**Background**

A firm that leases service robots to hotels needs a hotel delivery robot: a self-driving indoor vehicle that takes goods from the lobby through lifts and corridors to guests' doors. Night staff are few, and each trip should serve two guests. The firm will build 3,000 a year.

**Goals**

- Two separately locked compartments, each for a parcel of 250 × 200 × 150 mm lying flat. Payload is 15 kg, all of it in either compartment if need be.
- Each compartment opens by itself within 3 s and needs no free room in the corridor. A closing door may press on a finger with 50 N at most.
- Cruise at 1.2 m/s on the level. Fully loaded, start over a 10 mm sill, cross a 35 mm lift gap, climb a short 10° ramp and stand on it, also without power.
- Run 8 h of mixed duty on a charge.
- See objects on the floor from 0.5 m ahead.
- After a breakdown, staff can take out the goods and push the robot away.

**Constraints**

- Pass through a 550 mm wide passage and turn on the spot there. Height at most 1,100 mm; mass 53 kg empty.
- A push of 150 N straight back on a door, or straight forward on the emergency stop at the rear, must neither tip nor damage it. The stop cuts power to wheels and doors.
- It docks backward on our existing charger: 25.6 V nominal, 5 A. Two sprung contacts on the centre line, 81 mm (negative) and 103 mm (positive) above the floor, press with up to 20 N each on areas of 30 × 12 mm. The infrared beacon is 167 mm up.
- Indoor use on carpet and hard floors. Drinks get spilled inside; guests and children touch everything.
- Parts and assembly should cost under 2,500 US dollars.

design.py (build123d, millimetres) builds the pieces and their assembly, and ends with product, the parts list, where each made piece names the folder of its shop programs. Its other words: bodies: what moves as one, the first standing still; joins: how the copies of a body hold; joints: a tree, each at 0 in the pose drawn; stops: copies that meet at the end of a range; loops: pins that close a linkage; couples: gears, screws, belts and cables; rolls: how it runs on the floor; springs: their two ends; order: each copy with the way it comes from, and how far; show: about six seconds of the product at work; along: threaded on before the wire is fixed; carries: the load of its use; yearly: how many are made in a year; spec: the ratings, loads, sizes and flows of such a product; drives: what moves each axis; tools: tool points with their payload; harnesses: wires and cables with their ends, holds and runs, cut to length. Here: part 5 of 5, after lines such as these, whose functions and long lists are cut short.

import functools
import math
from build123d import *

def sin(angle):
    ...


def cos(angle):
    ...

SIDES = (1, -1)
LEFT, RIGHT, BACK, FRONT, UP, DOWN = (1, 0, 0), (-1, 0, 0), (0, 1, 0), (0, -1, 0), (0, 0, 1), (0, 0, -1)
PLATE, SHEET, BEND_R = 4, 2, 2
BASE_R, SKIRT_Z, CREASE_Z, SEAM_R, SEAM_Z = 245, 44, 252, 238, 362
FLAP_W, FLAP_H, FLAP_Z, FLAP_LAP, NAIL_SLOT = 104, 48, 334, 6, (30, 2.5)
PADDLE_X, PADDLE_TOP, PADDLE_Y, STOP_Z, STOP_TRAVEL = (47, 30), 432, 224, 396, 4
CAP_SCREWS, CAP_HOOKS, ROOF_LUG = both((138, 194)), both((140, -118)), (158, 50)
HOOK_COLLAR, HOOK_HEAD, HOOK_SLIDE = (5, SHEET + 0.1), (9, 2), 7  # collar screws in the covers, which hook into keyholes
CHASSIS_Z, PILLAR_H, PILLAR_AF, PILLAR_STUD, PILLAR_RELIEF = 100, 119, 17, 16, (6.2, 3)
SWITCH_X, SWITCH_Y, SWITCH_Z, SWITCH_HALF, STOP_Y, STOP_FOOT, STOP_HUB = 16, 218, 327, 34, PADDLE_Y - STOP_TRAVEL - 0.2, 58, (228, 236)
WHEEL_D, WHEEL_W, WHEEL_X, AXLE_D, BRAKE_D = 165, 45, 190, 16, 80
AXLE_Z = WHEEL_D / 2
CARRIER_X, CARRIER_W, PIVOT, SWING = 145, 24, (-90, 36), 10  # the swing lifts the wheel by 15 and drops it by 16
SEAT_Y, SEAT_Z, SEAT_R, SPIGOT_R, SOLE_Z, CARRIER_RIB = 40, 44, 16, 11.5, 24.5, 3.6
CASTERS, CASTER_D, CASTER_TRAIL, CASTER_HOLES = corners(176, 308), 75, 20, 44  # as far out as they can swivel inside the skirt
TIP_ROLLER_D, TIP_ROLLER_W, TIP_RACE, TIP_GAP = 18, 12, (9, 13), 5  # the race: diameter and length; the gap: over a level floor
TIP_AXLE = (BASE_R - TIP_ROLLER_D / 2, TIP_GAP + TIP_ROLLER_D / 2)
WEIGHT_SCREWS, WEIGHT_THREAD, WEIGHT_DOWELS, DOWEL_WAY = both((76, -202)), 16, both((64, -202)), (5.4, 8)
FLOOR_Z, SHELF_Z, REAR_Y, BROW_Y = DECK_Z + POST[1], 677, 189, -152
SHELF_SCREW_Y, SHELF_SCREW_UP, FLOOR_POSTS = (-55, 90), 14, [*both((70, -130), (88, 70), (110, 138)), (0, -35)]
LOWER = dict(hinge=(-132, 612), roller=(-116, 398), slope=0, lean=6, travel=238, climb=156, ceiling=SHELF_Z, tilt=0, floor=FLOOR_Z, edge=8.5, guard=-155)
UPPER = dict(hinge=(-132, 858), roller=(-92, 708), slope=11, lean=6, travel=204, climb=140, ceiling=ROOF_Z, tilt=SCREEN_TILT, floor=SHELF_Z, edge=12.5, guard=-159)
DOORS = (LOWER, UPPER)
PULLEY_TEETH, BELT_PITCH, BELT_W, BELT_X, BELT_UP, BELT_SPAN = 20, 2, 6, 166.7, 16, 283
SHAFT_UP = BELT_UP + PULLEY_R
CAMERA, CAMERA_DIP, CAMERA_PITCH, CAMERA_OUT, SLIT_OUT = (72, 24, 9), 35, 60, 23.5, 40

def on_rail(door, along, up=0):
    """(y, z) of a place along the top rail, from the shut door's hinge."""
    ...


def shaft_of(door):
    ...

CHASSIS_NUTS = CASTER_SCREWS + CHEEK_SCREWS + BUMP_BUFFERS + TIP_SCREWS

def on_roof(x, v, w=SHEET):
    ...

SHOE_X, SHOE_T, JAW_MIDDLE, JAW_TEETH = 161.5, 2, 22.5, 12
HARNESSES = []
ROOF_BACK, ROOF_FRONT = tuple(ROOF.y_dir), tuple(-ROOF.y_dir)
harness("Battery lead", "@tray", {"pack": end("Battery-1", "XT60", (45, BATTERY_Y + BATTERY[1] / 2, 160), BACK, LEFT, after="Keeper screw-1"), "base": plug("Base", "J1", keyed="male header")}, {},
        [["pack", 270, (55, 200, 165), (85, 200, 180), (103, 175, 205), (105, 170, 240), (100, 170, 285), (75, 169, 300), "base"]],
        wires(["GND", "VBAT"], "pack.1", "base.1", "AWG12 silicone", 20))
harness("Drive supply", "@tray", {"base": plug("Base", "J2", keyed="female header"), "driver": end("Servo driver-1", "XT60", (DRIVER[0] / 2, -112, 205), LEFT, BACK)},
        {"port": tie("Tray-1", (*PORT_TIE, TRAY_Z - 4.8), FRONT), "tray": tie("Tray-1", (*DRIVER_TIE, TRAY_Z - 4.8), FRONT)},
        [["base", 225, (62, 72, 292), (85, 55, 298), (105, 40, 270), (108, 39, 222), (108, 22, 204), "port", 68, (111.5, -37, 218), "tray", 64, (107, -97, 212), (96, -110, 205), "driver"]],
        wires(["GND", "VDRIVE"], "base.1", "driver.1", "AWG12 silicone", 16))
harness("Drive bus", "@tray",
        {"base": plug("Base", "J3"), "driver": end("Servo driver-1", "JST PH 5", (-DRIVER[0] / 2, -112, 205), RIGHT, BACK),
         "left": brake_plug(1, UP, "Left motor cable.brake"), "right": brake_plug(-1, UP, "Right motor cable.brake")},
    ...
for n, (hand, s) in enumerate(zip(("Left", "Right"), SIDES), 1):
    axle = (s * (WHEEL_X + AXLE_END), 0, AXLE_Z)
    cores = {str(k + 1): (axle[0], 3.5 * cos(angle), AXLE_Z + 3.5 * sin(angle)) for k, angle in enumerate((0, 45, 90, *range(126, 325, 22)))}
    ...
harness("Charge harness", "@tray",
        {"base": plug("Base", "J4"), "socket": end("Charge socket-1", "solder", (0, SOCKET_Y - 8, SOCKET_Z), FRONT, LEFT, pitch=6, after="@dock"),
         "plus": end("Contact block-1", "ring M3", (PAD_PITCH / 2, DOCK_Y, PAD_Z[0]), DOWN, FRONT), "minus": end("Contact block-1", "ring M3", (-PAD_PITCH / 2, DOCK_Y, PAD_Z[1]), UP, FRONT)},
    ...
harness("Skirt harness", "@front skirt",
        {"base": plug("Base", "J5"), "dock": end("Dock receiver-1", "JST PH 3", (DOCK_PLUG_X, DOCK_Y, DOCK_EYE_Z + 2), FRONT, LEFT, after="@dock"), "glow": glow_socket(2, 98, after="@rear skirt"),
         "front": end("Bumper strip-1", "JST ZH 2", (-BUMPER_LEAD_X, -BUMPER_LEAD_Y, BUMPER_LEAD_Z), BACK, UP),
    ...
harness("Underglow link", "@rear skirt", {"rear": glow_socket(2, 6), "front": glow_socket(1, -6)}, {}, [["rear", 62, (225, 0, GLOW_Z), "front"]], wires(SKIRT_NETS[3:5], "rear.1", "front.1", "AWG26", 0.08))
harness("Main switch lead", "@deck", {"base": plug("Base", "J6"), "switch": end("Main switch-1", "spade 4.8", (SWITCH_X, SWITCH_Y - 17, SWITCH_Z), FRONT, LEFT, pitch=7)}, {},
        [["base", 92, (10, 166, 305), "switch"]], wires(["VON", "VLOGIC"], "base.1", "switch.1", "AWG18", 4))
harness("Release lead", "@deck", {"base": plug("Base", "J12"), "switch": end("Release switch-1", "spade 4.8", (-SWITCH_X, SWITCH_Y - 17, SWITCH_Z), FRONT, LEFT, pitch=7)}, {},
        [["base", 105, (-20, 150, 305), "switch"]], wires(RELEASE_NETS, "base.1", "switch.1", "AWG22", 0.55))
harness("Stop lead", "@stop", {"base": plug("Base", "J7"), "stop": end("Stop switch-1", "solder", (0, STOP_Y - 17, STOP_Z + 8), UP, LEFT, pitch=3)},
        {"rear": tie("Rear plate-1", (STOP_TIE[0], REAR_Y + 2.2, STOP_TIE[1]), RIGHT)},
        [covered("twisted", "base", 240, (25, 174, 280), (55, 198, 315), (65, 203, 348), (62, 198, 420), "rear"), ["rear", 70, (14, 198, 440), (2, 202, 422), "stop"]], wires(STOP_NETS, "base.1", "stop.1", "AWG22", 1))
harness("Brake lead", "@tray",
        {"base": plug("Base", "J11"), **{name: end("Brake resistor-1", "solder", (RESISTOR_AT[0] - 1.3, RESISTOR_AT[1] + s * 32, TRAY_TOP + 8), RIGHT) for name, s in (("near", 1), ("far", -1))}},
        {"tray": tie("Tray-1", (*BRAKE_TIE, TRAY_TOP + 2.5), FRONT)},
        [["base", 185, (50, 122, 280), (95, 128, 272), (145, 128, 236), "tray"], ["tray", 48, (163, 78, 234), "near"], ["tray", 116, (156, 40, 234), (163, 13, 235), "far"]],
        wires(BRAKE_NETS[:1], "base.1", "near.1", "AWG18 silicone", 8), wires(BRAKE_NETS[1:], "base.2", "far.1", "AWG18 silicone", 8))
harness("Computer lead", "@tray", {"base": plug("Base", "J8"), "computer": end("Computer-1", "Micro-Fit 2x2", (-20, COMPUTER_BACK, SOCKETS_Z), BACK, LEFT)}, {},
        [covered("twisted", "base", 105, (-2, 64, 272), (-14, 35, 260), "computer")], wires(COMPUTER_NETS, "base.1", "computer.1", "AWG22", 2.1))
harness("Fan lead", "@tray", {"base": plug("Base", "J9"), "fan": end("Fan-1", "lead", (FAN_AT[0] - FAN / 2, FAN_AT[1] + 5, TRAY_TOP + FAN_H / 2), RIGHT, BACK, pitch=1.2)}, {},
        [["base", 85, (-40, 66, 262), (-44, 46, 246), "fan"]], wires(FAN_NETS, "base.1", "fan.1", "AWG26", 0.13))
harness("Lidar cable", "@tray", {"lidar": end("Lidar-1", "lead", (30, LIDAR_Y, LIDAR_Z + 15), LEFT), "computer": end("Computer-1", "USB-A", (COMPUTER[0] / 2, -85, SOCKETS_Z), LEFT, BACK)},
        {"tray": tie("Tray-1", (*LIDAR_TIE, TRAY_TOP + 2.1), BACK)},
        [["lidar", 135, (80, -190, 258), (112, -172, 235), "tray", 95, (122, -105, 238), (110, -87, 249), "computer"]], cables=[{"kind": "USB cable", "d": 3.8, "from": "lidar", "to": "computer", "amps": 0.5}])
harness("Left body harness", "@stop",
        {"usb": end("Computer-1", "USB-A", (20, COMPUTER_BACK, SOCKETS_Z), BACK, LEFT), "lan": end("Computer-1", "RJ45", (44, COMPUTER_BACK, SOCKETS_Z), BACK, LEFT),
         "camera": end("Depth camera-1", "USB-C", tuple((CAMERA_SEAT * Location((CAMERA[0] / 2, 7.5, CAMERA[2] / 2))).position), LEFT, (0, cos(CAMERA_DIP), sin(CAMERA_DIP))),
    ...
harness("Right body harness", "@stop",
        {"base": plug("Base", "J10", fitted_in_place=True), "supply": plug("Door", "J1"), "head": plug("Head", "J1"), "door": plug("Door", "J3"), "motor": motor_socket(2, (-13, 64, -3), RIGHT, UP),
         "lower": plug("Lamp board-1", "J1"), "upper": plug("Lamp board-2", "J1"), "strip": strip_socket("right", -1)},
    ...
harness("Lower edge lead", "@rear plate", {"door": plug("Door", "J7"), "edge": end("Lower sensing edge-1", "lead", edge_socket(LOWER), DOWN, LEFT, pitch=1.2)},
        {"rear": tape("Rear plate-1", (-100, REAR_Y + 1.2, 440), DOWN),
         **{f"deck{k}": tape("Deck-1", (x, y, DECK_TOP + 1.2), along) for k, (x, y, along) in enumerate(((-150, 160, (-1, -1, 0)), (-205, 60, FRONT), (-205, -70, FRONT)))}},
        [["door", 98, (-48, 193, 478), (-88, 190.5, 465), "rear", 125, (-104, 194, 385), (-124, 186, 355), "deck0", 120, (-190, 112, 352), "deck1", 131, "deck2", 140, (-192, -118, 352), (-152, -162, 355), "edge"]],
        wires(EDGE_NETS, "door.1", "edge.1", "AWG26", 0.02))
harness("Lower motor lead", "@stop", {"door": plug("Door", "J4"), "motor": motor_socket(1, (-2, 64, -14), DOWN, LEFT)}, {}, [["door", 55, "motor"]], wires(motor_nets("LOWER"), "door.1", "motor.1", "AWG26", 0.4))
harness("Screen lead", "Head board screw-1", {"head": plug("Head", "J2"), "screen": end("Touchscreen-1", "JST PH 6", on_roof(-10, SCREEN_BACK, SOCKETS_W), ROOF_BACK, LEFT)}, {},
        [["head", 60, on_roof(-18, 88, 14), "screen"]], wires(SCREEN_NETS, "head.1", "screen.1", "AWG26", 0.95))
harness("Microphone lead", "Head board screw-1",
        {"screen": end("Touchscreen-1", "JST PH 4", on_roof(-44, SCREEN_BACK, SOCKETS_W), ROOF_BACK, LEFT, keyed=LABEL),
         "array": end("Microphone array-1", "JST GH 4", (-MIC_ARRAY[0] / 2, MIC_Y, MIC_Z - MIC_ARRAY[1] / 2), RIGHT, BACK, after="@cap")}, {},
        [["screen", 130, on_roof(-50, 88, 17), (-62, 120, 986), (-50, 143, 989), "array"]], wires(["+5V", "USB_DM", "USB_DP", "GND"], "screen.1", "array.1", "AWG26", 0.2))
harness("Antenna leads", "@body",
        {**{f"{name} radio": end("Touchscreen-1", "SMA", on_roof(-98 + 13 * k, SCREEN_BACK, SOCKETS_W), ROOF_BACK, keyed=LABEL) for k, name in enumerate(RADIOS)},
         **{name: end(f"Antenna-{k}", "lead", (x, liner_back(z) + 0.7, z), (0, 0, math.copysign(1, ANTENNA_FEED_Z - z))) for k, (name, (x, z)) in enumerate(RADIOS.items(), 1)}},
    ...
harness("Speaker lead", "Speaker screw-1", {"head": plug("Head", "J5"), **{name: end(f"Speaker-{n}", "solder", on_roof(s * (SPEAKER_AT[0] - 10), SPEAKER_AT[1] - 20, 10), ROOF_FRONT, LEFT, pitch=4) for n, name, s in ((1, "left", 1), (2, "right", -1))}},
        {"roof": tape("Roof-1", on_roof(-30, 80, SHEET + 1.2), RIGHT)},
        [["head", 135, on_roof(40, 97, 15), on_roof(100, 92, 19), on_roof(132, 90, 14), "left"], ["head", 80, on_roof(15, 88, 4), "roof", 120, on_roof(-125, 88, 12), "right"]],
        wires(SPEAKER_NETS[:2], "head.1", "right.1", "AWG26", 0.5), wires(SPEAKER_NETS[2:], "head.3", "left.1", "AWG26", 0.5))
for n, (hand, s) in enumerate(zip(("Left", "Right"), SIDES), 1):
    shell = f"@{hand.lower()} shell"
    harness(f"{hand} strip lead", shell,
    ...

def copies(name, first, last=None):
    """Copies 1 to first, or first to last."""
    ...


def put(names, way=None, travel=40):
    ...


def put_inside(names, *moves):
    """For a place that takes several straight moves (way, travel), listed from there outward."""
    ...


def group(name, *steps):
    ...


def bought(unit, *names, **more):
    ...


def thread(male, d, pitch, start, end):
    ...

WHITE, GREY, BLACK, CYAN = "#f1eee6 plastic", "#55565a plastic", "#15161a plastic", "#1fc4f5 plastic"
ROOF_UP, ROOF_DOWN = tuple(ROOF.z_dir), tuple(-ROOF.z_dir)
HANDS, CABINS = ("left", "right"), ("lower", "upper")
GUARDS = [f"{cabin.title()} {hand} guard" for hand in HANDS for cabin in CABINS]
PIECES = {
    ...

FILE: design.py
    **bought("self-adhesive pressure-sensitive edge 6 x 13, with lead and 8.2 kohm end resistor", "Lower sensing edge", finish="black rubber", material="TPU", grams=16),
    **bought("self-adhesive pressure-sensitive edge 6 x 13, with socket and 8.2 kohm end resistor", "Upper sensing edge", finish="black rubber", material="TPU", grams=16),
    **bought("self-adhesive constant-current LED strip 24 V 2 W, blue, 8 wide, with sockets", "Underglow strip", finish=CYAN, material="silicone", grams=25),
    **bought("self-adhesive addressable LED strip 5 V 1.5 W, 12 wide", "Left light strip", "Right light strip", finish=CYAN, material="silicone", grams=9),
    **bought("self-adhesive addressable LED strip 5 V 0.75 W, 12 wide", "Front left strip", "Front right strip", finish=CYAN, material="silicone", grams=4),
    **bought("SWITCH rocker", "Main switch", "Release switch"),
    **bought("MAGNET 10x3", "Hatch magnet"),
    **bought("MAGNET 6x3", "Flap magnet"),
    **bought("MAGNET 6x2", "Shoe magnet"),
    **bought("ISO2338 5x10", "Dowel", "Chassis dowel"),
    **bought("ISO2338 5x50", "Paddle pin"),
    **bought("ISO4035 M16x1.5", "Axle nut"),
    **bought("ISO7040 M8", "Pillar nut", "Pivot nut"),
    **bought("ISO7040 M6", "Anti-tip nut"),
    **bought("ISO10511 M3", "Hood nut"),
    **bought("CLINCH M6", "Chassis nut", "Deck nut"),
    **bought("CLINCH M4", "Plate nut", "Keeper nut", "Angle nut", "Shelf nut", "Roof nut", "Rear plate nut"),
    **bought("CLINCH M3", "Block nut", "Rail nut", "Liner nut", "Speaker nut", "Soffit nut"),
    **bought("STANDOFF M4x20", "Battery standoff", "Floor standoff"),
    **bought("STANDOFF M3x12", "Tray standoff", "Guard standoff"),
    **bought("STUD M3x8", "Hood stud"),
    **bought("STANDOFF M3x6", "Rear standoff", "Frame standoff", "Roof standoff"),
    **bought("ISO4026 M8x10", "Axle set screw"),
    **bought("ISO4026 M3x4", "Shaft set screw"),
    **bought("ISO4762 M8x16", "Pillar screw", "Counterweight screw"),
    **bought("ISO4762 M6x10", "Frame screw"),
    **bought("ISO4762 M3x20", "Pad screw"),
    **bought("ISO7380 M8x50", "Pivot bolt"),
    **bought("ISO7380 M6x40", "Anti-tip bolt"),
    **bought("ISO7380 M6x12", "Caster screw", "Pivot bracket screw", "Anti-tip screw"),
    **bought("ISO7380 M4x16", "Idler screw", "Fan screw"),
    **bought("ISO7380 M4x8", "Battery tray screw", "Keeper screw", "Dock plate screw", "Back panel screw"),
    **bought("ISO7380 M4x6", "Strap screw", "Angle screw", "Surround screw", "Driver screw", "Computer screw", "Mount screw", "Lidar tray screw", "Bracket screw", "Plate screw", "Rear plate screw"),
    **bought("ISO7380 M3x8", "Ear lidar screw", "Speaker screw", "Guard screw"),
    **bought("ISO7380 M3x6", "Block screw", "Resistor screw", "Receiver screw", "Lidar screw", "Base board screw", "Door board screw", "Frame board screw", "Gearmotor screw", "Camera screw", "Screen screw", "Head board screw", "Soffit screw"),
    **bought("ISO10642 M3x6", "Rail screw", "Liner screw"),  # a liner's screws are bedded in food-safe silicone
    **bought("TAPPING 3.5x13", "Brow screw", "Ear screw", "Cap screw"),
    **bought("TAPPING 3.5x9.5", "Door screw", "Ear lamp screw"),
}
PIECES["Back sheet"]["flexible"] = True
PIECES["Pillar"]["threads"] = [thread(False, 8, 1.25, (0, 0, 0), (0, 0, PILLAR_STUD)), thread(True, 8, 1.25, (0, 0, PILLAR_H + PILLAR_RELIEF[1]), (0, 0, PILLAR_H + PILLAR_STUD))]
PIECES["Counterweight"]["threads"] = [thread(False, 8, 1.25, (x, y, 0), (x, y, WEIGHT_THREAD)) for x, y in WEIGHT_SCREWS]

BODIES = {"frame": ["Chassis-1"], "stop paddle": ["Stop plunger-1", "Stop paddle-1", *copies("Paddle pin", 2)]}
JOINTS = [{"name": "stop", "type": "slide", "on": "frame", "moves": "stop paddle", "at": (0, STOP_Y, STOP_Z), "axis": FRONT, "range": [0, STOP_TRAVEL], "holds_by": ["Stop switch-1", "Stop plunger-1"]}]
BODIES["switch flap"] = ["Switch flap-1", "Flap magnet-1"]
JOINTS.append({"name": "switch flap", "type": "slide", "on": "frame", "moves": "switch flap", "at": (0, BASE_R, FLAP_Z), "axis": BACK, "range": [0, 60], "loose": True, "holds_by": ["Flap magnet-1", "Deck-1"]})
DRIVES, STOPS, LOOPS, COUPLES, SPRINGS, WHEELS = [], [], [], [], [], []


def hinge(name, on, point, axis=LEFT, **more):
    JOINTS.append({"name": name, "type": "hinge", "on": on, "moves": name, "at": point, "axis": axis, **more})


for n, (hand, side) in enumerate(zip(HANDS, SIDES), 1):
    carrier_body = f"{hand} carrier"
    BODIES[carrier_body] = [f"{name}-{n}" for name in ("Wheel carrier", "Hub stator", "Axle nut", "Axle set screw")] + copies("Pivot bush", 2 * n - 1, 2 * n)
    BODIES[f"{hand} wheel"] = [f"Hub rotor-{n}", f"Tyre-{n}"]
    hinge(carrier_body, "frame", (side * CARRIER_X, *PIVOT), range=[-SWING, SWING])
    hinge(f"{hand} wheel", carrier_body, (side * WHEEL_X, 0, AXLE_Z))
    STOPS += [{"joint": carrier_body, "at": s * SWING, "between": [f"Wheel carrier-{n}", f"{buffer} buffer-{n}"]} for s, buffer in zip(SIDES, ("Bump", "Droop"))]
    SPRINGS.append({"copy": f"Spring-{n}", "from": ["frame", (side * CARRIER_X, SEAT_Y, CHASSIS_Z)], "to": [carrier_body, (side * CARRIER_X, SEAT_Y, SEAT_Z)]})
    # Level carpet takes 0.8 N m, and a loaded climb of 10 degrees 6.2 N m. Standing there takes 5.3 N m of the brake's 6, which closes without power.
    DRIVES.append({"joint": f"{hand} wheel", "by": [f"Hub stator-{n}", f"Hub rotor-{n}"], "rated": 5, "peak": 15, "speed": 1044, "brake": True})
    WHEELS.append([f"{hand} wheel", f"Tyre-{n}"])

for n, (x, y) in enumerate(CASTERS, 1):
    BODIES[f"caster {n} swivel"], BODIES[f"caster {n} wheel"] = [f"Caster fork-{n}"], [f"Caster wheel-{n}"]
    hinge(f"caster {n} swivel", "frame", (x, y, CHASSIS_Z - 12), UP)
    hinge(f"caster {n} wheel", f"caster {n} swivel", (x, y + CASTER_TRAIL, CASTER_D / 2))
    WHEELS.append([f"caster {n} wheel", f"Caster wheel-{n}"])

for n, (hand, side) in enumerate(zip(HANDS, SIDES), 1):
    BODIES[f"{hand} anti-tip roller"] = [f"Anti-tip roller-{n}"]
    hinge(f"{hand} anti-tip roller", "frame", (side * (PLATE + TIP_RACE[1]) / 2, *TIP_AXLE))

for n, (cabin, door) in enumerate(zip(CABINS, DOORS), 1):
    pair = (2 * n - 1, 2 * n)
    along = (0, cos(door["slope"]), sin(door["slope"]))
    BODIES[f"{cabin} left shoe"], BODIES[f"{cabin} right shoe"] = [f"Left shoe-{n}", f"Shoe magnet-{n}"], [f"Right shoe-{n}"]
    BODIES[f"{cabin} panel"] = [f"{cabin.title()} door-1", *copies("Door screw", 8 * n - 7, 8 * n), *copies("Weld nut", 2 * n + 3, 2 * n + 4),
                                *(c for name in ("Hinge bracket", "Roller bracket", "Hinge screw", "Roller", "Roller screw", "Weld nut") for c in copies(name, *pair))]
    BODIES[f"{cabin} shaft"] = [f"Door shaft-{n}", f"Gearmotor sleeve-{n}", *copies("Pulley", *pair), *copies("Bearing inner ring", *pair), *copies("Shaft set screw", 3 * n - 2, 3 * n)]
    JOINTS.append({"name": f"{cabin} door", "type": "slide", "on": "frame", "moves": f"{cabin} left shoe", "at": (BELT_X, *door["hinge"]), "axis": along, "range": [0, door["travel"]]})
    JOINTS.append({"name": f"{cabin} right shoe", "type": "slide", "on": "frame", "moves": f"{cabin} right shoe", "at": (-BELT_X, *door["hinge"]), "axis": along, "range": [0, door["travel"]]})
    LOOPS.append({"between": [f"{cabin} right shoe", f"{cabin} panel"], "at": (-SHOE_X, *door["hinge"]), "axis": LEFT})
    hinge(f"{cabin} panel", f"{cabin} left shoe", (SHOE_X, *door["hinge"]))  # the rollers set its angle, 85 degrees at most
    hinge(f"{cabin} shaft", "frame", (0, *shaft_of(door)))
    LOOPS.append({"type": "slot", "between": ["frame", f"{cabin} panel"], "at": (BELT_X, *door["roller"]), "axis": LEFT, "along": (0, sin(door["lean"]), cos(door["lean"]))})
    STOPS += [{"joint": f"{cabin} door", "at": end, "between": [f"Left shoe-{n}", f"{cabin.title()} rail-1"]} for end in (0, door["travel"])]
    COUPLES.append({"follows": f"{cabin} shaft", "drive": f"{cabin} door", "ratio": 360 / (PULLEY_TEETH * BELT_PITCH), "between": [f"Pulley-{pair[0]}", f"Left shoe-{n}"], "belt": f"Belt-{pair[0]}"})
    # The bridge limits the pull to 30 N, and to 10 N over the last 80 mm of closing, from a gap of 35 mm on: with the door's weight, 36 N at most on an
    # 8 mm finger. The sensing edge reverses the door before that.
    # The worm is the lock; a key in the motor's shaft, under the back sheet, winds the door open without power.
    DRIVES.append({"joint": f"{cabin} door", "by": [f"Door gearmotor-{n}", f"Gearmotor sleeve-{n}"], "rated": 30, "peak": 30, "speed": 100})
    for k, hand, side in zip(pair, HANDS, SIDES):
        BODIES[f"{cabin} {hand} idler"] = [f"Idler-{k}"]
        hinge(f"{cabin} {hand} idler", "frame", (side * BELT_X, *on_rail(door, 0, SHAFT_UP)))
        COUPLES.append({"follows": f"{cabin} {hand} idler", "drive": f"{cabin} shaft", "between": [f"Idler-{k}", f"Pulley-{k}"], "belt": f"Belt-{k}"})

CLINCHED = {
    "Chassis-1": copies("Chassis nut", len(CHASSIS_NUTS)) + copies("Battery standoff", 4),
    "Battery tray-1": copies("Keeper nut", 2),
    "Pad bracket-1": copies("Block nut", 2),
    "Dock angle-1": copies("Angle nut", 2),
    "Tray-1": copies("Tray standoff", 6),
    "Deck-1": copies("Deck nut", 4) + copies("Floor standoff", len(FLOOR_POSTS)),
    "Left frame-1": copies("Rail nut", 10) + copies("Frame standoff", 6),
    "Right frame-1": copies("Rail nut", 11, 20) + copies("Frame standoff", 7, 10),
    "Floor plate-1": copies("Liner nut", 4) + copies("Plate nut", 4),
    "Shelf-1": copies("Liner nut", 5, 8) + copies("Plate nut", 5, 8) + copies("Shelf nut", 2) + copies("Hood stud", 2),
    "Roof-1": copies("Roof standoff", 4) + copies("Plate nut", 9, 12) + copies("Speaker nut", 4) + copies("Soffit nut", 4) + copies("Roof nut", 2) + copies("Hood stud", 3, 4),
    "Rear plate-1": copies("Rear standoff", 4) + copies("Rear plate nut", 4),
    **{f"{guard}-1": copies("Guard standoff", 4 * k - 3, 4 * k) for k, guard in enumerate(GUARDS, 1)},
}
PRESSED = [
    *((copy, plate) for plate, names in CLINCHED.items() for copy in names),  # the sheet flows into their undercuts
    *((dowel, "Deck-1") for dowel in copies("Dowel", 2)),
    *((dowel, "Chassis-1") for dowel in copies("Chassis dowel", 4)),
    *((f"Pivot bush-{k}", f"Wheel carrier-{(k + 1) // 2}") for k in range(1, 5)),
    *((insert, "Door surround-1") for insert in copies("Surround insert", 6)),
    *((f"Bearing outer ring-{k}", "Left frame-1" if k % 2 else "Right frame-1") for k in range(1, 5)),
]
GLUED = [
    # Retaining compound of a grade that can be drawn apart
    *((f"Bearing inner ring-{k}", f"Door shaft-{(k + 1) // 2}") for k in range(1, 5)),
    # By their own adhesive backs
    ("Battery pad-1", "Battery strap-1"), ("Screen gasket-1", "Head cap-1"), ("Microphone gasket-1", "Head cap-1"), ("Microphone array-1", "Microphone gasket-1"),
    ("Front left strip-1", "Door surround-1"), ("Front right strip-1", "Door surround-1"), ("Left light strip-1", "Left shell-1"), ("Right light strip-1", "Right shell-1"),
    *((antenna, "Upper liner-1") for antenna in copies("Antenna", 3)), ("Lower sensing edge-1", "Lower liner-1"), ("Upper sensing edge-1", "Upper liner-1"),
    *((f"{strip}-{k}", f"{skirt} skirt-1") for strip in ("Bumper strip", "Underglow strip") for k, skirt in ((1, "Front"), (2, "Rear"))),
    # Acrylic adhesive
    *((f"Shoe magnet-{k}", f"Left shoe-{k}") for k in (1, 2)), ("Hand sensor-1", "Door surround-1"), ("Stop paddle-1", "Stop plunger-1"),
    *((pin, "Stop paddle-1") for pin in copies("Paddle pin", 2)), ("Lamp window-1", "Lower right guard-1"), ("Lamp window-2", "Upper right guard-1"),
    ("Dock window-1", "Battery hatch-1"), ("Hatch magnet-1", "Battery hatch-1"), ("Hatch magnet-2", "Battery hatch-1"), ("Flap magnet-1", "Switch flap-1"),
    ("Front lens-1", "Door surround-1"), ("Lozenge-1", "Front lens-1"), ("Camera pod-1", "Brow-1"), ("Brow window-1", "Camera pod-1"), ("Microphone cover-1", "Head cap-1"),
    ("Left lens-1", "Left shell-1"), ("Ear lens-1", "Left ear-1"), ("Right lens-1", "Right shell-1"), ("Ear lens-2", "Right ear-1"),
]
JOINS = [
    *([*pair, "press"] for pair in PRESSED),
    *([*pair, "glue"] for pair in GLUED),
    *([f"Weld nut-{k}", bracket, "weld"] for k, bracket in enumerate(copies("Hinge bracket", 4) + copies("Roller bracket", 4), 1)),
    *([f"Grommet-{k}", plate, "snap"] for k, plate in enumerate(["Tray-1"] * 4 + ["Deck-1"] * 2 + ["Chassis-1"], 1)),
    ["Side grommet-1", "Left frame-1", "snap"], ["Side grommet-2", "Right frame-1", "snap"],
    ["Main switch-1", "Switch bracket-1", "snap"], ["Release switch-1", "Switch bracket-1", "snap"],
    ["Fan filter-1", "Tray-1", "magnet"],  # it comes out through the hatch, after the battery
    ["Back sheet-1", "Back panel-1", "snap"],  # no barbs: the bowed sheet springs flat with its tabs under the lips
    *([magnet, "Tray-1", "magnet"] for magnet in copies("Hatch magnet", 2)),  # a finger through the switch flap's opening pushes the hatch out
]

def wheel_steps(n, hand, side):
    """A wheel goes in from below on its carrier, and comes out so with the skirts in place."""
    out, inward = (side, 0, 0), (-side, 0, 0)
    return [
        group(f"{hand} wheel", put(f"Wheel carrier-{n}"), put(f"Pivot bush-{2 * n - 1}", LEFT), put(f"Pivot bush-{2 * n}", RIGHT), put(f"Pivot sleeve-{n}", inward),
              put([f"Hub stator-{n}", f"Hub rotor-{n}", f"Tyre-{n}"], out, 50), put(f"Axle nut-{n}", inward), put(f"Axle set screw-{n}", UP), put(f"Spring-{n}", UP)),
        put(f"@{hand} wheel", DOWN, 180), put(f"Pivot bolt-{n}", inward, 60), put(f"Pivot nut-{n}", out),
    ]


def plate_nut_steps(n):
    nuts = copies("Plate nut", 4 * n - 3, 4 * n)
    return [put(nuts[::2], RIGHT), put(nuts[1::2], LEFT)]


def door_drive_steps(n, cabin, down):
    return [
        put([f"Door gearmotor-{n}", f"Gearmotor sleeve-{n}"], DOWN, 60), put(copies("Gearmotor screw", 4 * n - 3, 4 * n), LEFT, 15), put(f"Door shaft-{n}", RIGHT, 400),
        put(f"Pulley-{2 * n - 1}", LEFT), put(f"Pulley-{2 * n}", RIGHT), put(copies("Shaft set screw", 3 * n - 2, 3 * n), DOWN),
        put(f"{cabin.title()} hood-1", down, 80), put(copies("Hood nut", 2 * n - 1, 2 * n), down),
    ]


def door_steps(n, cabin):
    """A door goes in from the front, and its four pins follow through the frames."""
    brackets = [(f"{kind} bracket-{k}", f"Weld nut-{k + more}", inward) for kind, more in (("Hinge", 0), ("Roller", 4)) for k, inward in ((2 * n - 1, RIGHT), (2 * n, LEFT))]
    return [
        *(group(bracket.lower(), put(bracket), put(weld_nut, inward)) for bracket, weld_nut, inward in brackets),
        group(f"{cabin} door", put(f"{cabin.title()} door-1"), *(put(f"@{bracket.lower()}", BACK) for bracket, *_ in brackets), put(copies("Door screw", 8 * n - 7, 8 * n), BACK, 70)),
        put(f"@{cabin} door", FRONT, 140),
        *(step for k, out in ((2 * n - 1, LEFT), (2 * n, RIGHT)) for step in (put(f"Roller-{k}", out), put([f"Hinge screw-{k}", f"Roller screw-{k}"], out))),
    ]


def guard_steps(k, guard):
    out, inward = (LEFT, RIGHT) if "left" in guard else (RIGHT, LEFT)
    panes = [f"Lamp window-{k - 2}"] if "right" in guard else []
    return [
        group(guard.lower(), put(f"{guard}-1"), put(CLINCHED[f"{guard}-1"] + panes, out)),
        put_inside([f"@{guard.lower()}"], (inward, 6), (DOWN, 3), (inward, 9), (DOWN, 76), (FRONT, 400)), put(copies("Guard screw", 4 * k - 3, 4 * k), out),
    ]


def frame_group(n, hand, side, posts, boards):
    out, inward = (side, 0, 0), (-side, 0, 0)
    return group(
        f"{hand} frame", put(f"{hand.title()} frame-1"), put([*CLINCHED[f"{hand.title()} frame-1"], f"Side grommet-{n}", f"Idler nut-{n}", f"Idler nut-{n + 2}"], out),
        put([f"Lower rail-{n}", f"Upper rail-{n}", f"Front rail-{n}", f"Front rail-{n + 2}", f"Idler washer-{n}", f"Idler washer-{n + 2}", *copies(boards, 2)], inward),
        *(put([f"Idler-{k}", f"Idler race-{k}"], inward) for k in (n, n + 2)),
        put([*copies("Rail screw", 10 * n - 9, 10 * n), f"Idler screw-{n}", f"Idler screw-{n + 2}", *copies("Frame board screw", *posts)], inward),
        *(put(f"@{cabin} left shoe" if side > 0 else f"Right shoe-{k}", inward) for k, cabin in enumerate(CABINS, 1)),
    )


def shell_steps(n, hand, side):
    out, inward, name = (side, 0, 0), (-side, 0, 0), hand.title()
    return [
        group(f"{hand} ear", put(f"{name} ear-1"), put(f"Ear lens-{n}", inward, 60)),
        group(f"{hand} shell", put(f"{name} shell-1"), put(f"{name} light strip-1", out, 60), put(f"{name} lens-1", out, 60), put(f"Ear lidar-{n}", out), put(f"Lamp board-{n + 2}", inward),
              put(copies("Ear lidar screw", 4 * n - 3, 4 * n) + copies("Ear lamp screw", 2 * n - 1, 2 * n) + copies("Shell hook", 4 * n - 3, 4 * n), inward),
              put(f"@{hand} ear", out, 70), put(copies("Ear screw", 2 * n - 1, 2 * n), inward, 70)),
        put_inside([f"@{hand} shell"], (UP, HOOK_SLIDE), (out, 260)), put(f"Shell screw-{n}", ROOF_UP),
    ]


ORDER = [
    group("battery tray", put("Battery tray-1"), put(copies("Keeper nut", 2), FRONT)),
    group("anti-tip", put("Anti-tip bracket-1"), *(put([f"Anti-tip roller-{n}", f"Anti-tip race-{n}"], out) for n, out in ((1, LEFT), (2, RIGHT))), put("Anti-tip bolt-1", LEFT, 50), put("Anti-tip nut-1", RIGHT)),
    put("Chassis-1"), put([*copies("Chassis nut", len(CHASSIS_NUTS)), *copies("Chassis dowel", 2), "Grommet-7"], UP), put(copies("Battery standoff", 4) + copies("Chassis dowel", 3, 4), DOWN),
    put("@battery tray", UP), put(copies("Battery tray screw", 4) + copies("Pillar", 6), UP),
    put(copies("Pillar screw", 6) + copies("Droop buffer", 2) + copies("Bump buffer", 2) + copies("Pivot bracket", 4), DOWN), put(copies("Pivot bracket screw", 8), DOWN, 90),
    put("Counterweight-1", UP), put(copies("Counterweight screw", 2), DOWN), put("@anti-tip", DOWN), put(copies("Anti-tip screw", 3), DOWN, 90),
    *wheel_steps(1, "left", 1), *wheel_steps(2, "right", -1),
    *(put([f"Caster plate-{n}", f"Caster fork-{n}", f"Caster wheel-{n}"], DOWN) for n in range(1, 5)),
    *(put_inside([f"Caster screw-{4 * n + k}" for n in range(4) for k in pair], (DOWN, 14), (way, 8), (DOWN, 110)) for pair, way in (((1, 2), RIGHT), ((3, 4), LEFT))),
    group("strap", put("Battery strap-1"), put("Battery pad-1", DOWN, 120)), put("@strap", UP, 140), put(copies("Strap screw", 2), UP),
    group("pads", put("Pad bracket-1"), put(copies("Block nut", 2), FRONT), put("Contact block-1", BACK), put(copies("Block screw", 2) + copies("Charging pad", 2), BACK), put(copies("Pad screw", 4), FRONT)),
    put("@pads", BACK, 60), put(copies("Bracket screw", 2), UP),
    group("lidar", put("Lidar mount-1"), put("Lidar-1", UP), put(copies("Lidar screw", 4), DOWN)),
    group("dock angle", put("Dock angle-1"), put(copies("Angle nut", 2), FRONT)),
    group("tray", put("Tray-1"), put([*copies("Tray standoff", 6), "Servo driver-1"], DOWN), put(copies("Driver screw", 4), DOWN),
          put([*copies("Grommet", 4), "Computer-1", "Fan-1", "Brake resistor-1", "Base board-1"], UP), put("@lidar", UP), put("@dock angle", UP), put(copies("Computer screw", 4), UP),
          put([*copies("Fan screw", 4), *copies("Base board screw", 6), *copies("Mount screw", 2), *copies("Resistor screw", 2), *copies("Angle screw", 2)], UP), put("Fan filter-1", DOWN)),
    put("@tray", UP, 80), put(copies("Pillar", 7, 10) + copies("Pillar nut", 5, 6), UP),
    group("deck", put("Deck-1"), put(copies("Dowel", 2) + copies("Grommet", 5, 6), UP), put([*CLINCHED["Deck-1"], "Switch bracket-1"], DOWN), put("Shoulder-1", FRONT, 260),
          put(copies("Bracket screw", 3, 4) + copies("Skirt screw", 13, 16), DOWN), put(["Main switch-1", "Release switch-1"], BACK), put("Lidar tray-1", DOWN), put(copies("Lidar tray screw", 4), DOWN, 60)),
    put("@deck", UP, 80), put(copies("Pillar nut", 4), UP),
    group("front skirt", put("Front skirt-1"), put("Bumper strip-1", FRONT, 260), put("Underglow strip-1", DOWN)), put("@front skirt", FRONT, 260), put(copies("Skirt screw", 6), DOWN, 220),
    *(group(f"{cabin} left shoe", put(f"Left shoe-{n}"), put(f"Shoe magnet-{n}", LEFT)) for n, cabin in enumerate(CABINS, 1)),
    frame_group(1, "left", 1, (1, 6), "Limit board"), frame_group(2, "right", -1, (7, 10), "Lamp board"),
    group("floor", put("Floor plate-1"), put(copies("Liner nut", 4), DOWN), *plate_nut_steps(1), put("Lower liner-1", UP), put([*copies("Liner screw", 4), "Lower sensing edge-1"], UP)),
    group("shelf", put("Shelf-1"), put(copies("Liner nut", 5, 8), DOWN), put(copies("Shelf nut", 2), FRONT), put(copies("Hood stud", 2), UP), *plate_nut_steps(2),
          *door_drive_steps(1, "lower", DOWN), put("Upper liner-1", UP), put([*copies("Liner screw", 5, 8), "Upper sensing edge-1"], UP), put(copies("Antenna", 3), BACK)),
    group("brow", put("Camera pod-1"), put("Brow window-1", BACK), put("Brow-1", BACK)),
    group("roof", put("Roof-1"), put(copies("Roof standoff", 4) + copies("Speaker nut", 4), ROOF_DOWN), put(copies("Roof nut", 2), FRONT, 15), put(copies("Hood stud", 3, 4) + copies("Soffit nut", 4), ROOF_UP), *plate_nut_steps(3),
          put(["Touchscreen-1", "Head board-1", *copies("Speaker", 2), "Depth camera-1"], ROOF_UP), put(copies("Head board screw", 4) + copies("Speaker screw", 4), ROOF_UP),
          put(copies("Screen screw", 4), ROOF_DOWN), put(copies("Camera screw", 2), (0, sin(CAMERA_DIP), -cos(CAMERA_DIP))),
          put("@brow", FRONT), put(copies("Brow screw", 2), BACK), *door_drive_steps(2, "upper", ROOF_DOWN)),
    group("surround", put("Door surround-1"), put(copies("Surround insert", 3), RIGHT), put(copies("Surround insert", 4, 6), LEFT), put("Hand sensor-1", BACK),
          put(["Front left strip-1", "Front right strip-1"], FRONT, 60), put("Front lens-1", FRONT, 60), put("Lozenge-1", FRONT)),
    group("body", put("@left frame"), put("@floor", RIGHT), put("@shelf", RIGHT), put("@roof", RIGHT), put(copies("Plate screw", 6), LEFT),
          put("@right frame", RIGHT), put(copies("Plate screw", 7, 12), RIGHT),
          *(put([f"Bearing outer ring-{k}", f"Bearing inner ring-{k}"], LEFT if k % 2 else RIGHT) for k in range(1, 5)), {"put": copies("Belt", 4), "in_place": "threaded"}),
    put("@body", UP), put(copies("Frame screw", 4), UP),
    group("rear plate", put("Rear plate-1"), put(CLINCHED["Rear plate-1"], FRONT), put("Door board-1", BACK), put(copies("Door board screw", 4), BACK)),
    put("@rear plate", BACK, 80), put(copies("Rear plate screw", 2), UP), put(copies("Rear plate screw", 3, 4), BACK),
    put("@surround", FRONT, 130), put(copies("Surround screw", 3), LEFT), put(copies("Surround screw", 4, 6), RIGHT),
    group("stop", put("Stop bracket-1"), put(["Stop switch-1", "Stop plunger-1"], BACK), put("Panel nut-2", FRONT)), put("@stop", BACK), put(copies("Bracket screw", 5, 6), BACK),
    *(step for k, guard in enumerate(GUARDS, 1) for step in guard_steps(k, guard)),
    put_inside(["Soffit-1"], (ROOF_DOWN, 45), (FRONT, 200)), put_inside(copies("Soffit screw", 4), (ROOF_DOWN, 100), (FRONT, 200)),
    *door_steps(1, "lower"), *door_steps(2, "upper"),
    group("rear skirt", put("Rear skirt-1"), put("Bumper strip-2", BACK, 260), put("Underglow strip-2", DOWN)), put("@rear skirt", BACK, 260), put(copies("Skirt screw", 7, 12), DOWN, 220),
    *shell_steps(1, "left", 1), *shell_steps(2, "right", -1),
    group("cap", put("Head cap-1"), put([*copies("Cap hook", 2), "Screen gasket-1"], ROOF_DOWN), put("Microphone gasket-1", DOWN), put("Microphone array-1", DOWN), put("Microphone cover-1", UP)),
    {**put_inside(["@cap"], (ROOF_FRONT, HOOK_SLIDE), (ROOF_UP, 60)), "turn": {"at": on_roof(0, CAP_HOOKS[0][1]), "axis": LEFT, "angle": 0.22}}, put(copies("Cap screw", 2), ROOF_DOWN, 180),
    put("Back panel-1", BACK, 80), put(copies("Back panel screw", 4), BACK, 60), put("Back sheet-1", BACK),
    group("paddle", put("Stop paddle-1"), put(copies("Paddle pin", 2), FRONT)), put("@paddle", BACK, 70),
    put("Battery-1", BACK, 330), put("Battery keeper-1", BACK, 90), put(copies("Keeper screw", 2), BACK, 90),
    group("dock", put("Dock plate-1"), put(["Charge socket-1", "Dock receiver-1"], BACK), put([*copies("Receiver screw", 2), "Panel nut-1"], FRONT)),
    put("@dock", BACK, 60), put(copies("Dock plate screw", 2), BACK),
    group("hatch", put("Battery hatch-1"), put(copies("Hatch magnet", 2), FRONT), put("Dock window-1", BACK)), put("@hatch", BACK, 60),
    group("flap", put("Switch flap-1"), put("Flap magnet-1", FRONT)), put("@flap", BACK),
]

product = {
    "name": "Hotel delivery robot",
    "yearly": 3000,
    "pieces": PIECES,
    "bodies": BODIES,
    "joins": JOINS,
    "joints": JOINTS,
    "stops": STOPS,
    "loops": LOOPS,
    "couples": COUPLES,
    "springs": SPRINGS,
    "drives": DRIVES,
    "rolls": {"along": FRONT, "wheels": WHEELS},
    "tools": [{"on": "Lower liner-1", "at": (0, 0, FLOOR_Z + 100), "payload_kg": 15}],
    "carries": [{"on": ["Lower liner-1"], "newtons": 75}, {"on": ["Upper liner-1"], "newtons": 75}],
    "harnesses": HARNESSES,
    "order": ORDER,
    "show": [
        {"move": {"roll": 500}, "seconds": 1.5},
        {"light": True, "seconds": 0.3},
        {"move": {"upper door": UPPER["travel"]}, "seconds": 1.2},
        {"move": {"lower door": LOWER["travel"]}, "seconds": 1.2},
        {"move": {"upper door": 0, "lower door": 0}, "seconds": 1.3},
        {"move": {"roll": 0}, "seconds": 1},
    ],
    "spec": {
        "size": [490, 490, 1000], "grams": 53000, "volts": 25.6, "run_hours": 8,
        "loads": [  # the whole payload in either cabin, and a hand on each door and on the stop paddle
            *({"on": f"{cabin.title()} liner-1", "newtons": 150, "way": DOWN} for cabin in CABINS),
            *({"on": f"{cabin.title()} door-1", "newtons": 150, "way": BACK} for cabin in CABINS),
            {"on": "Stop paddle-1", "newtons": 150, "way": FRONT},
        ],
    },
}
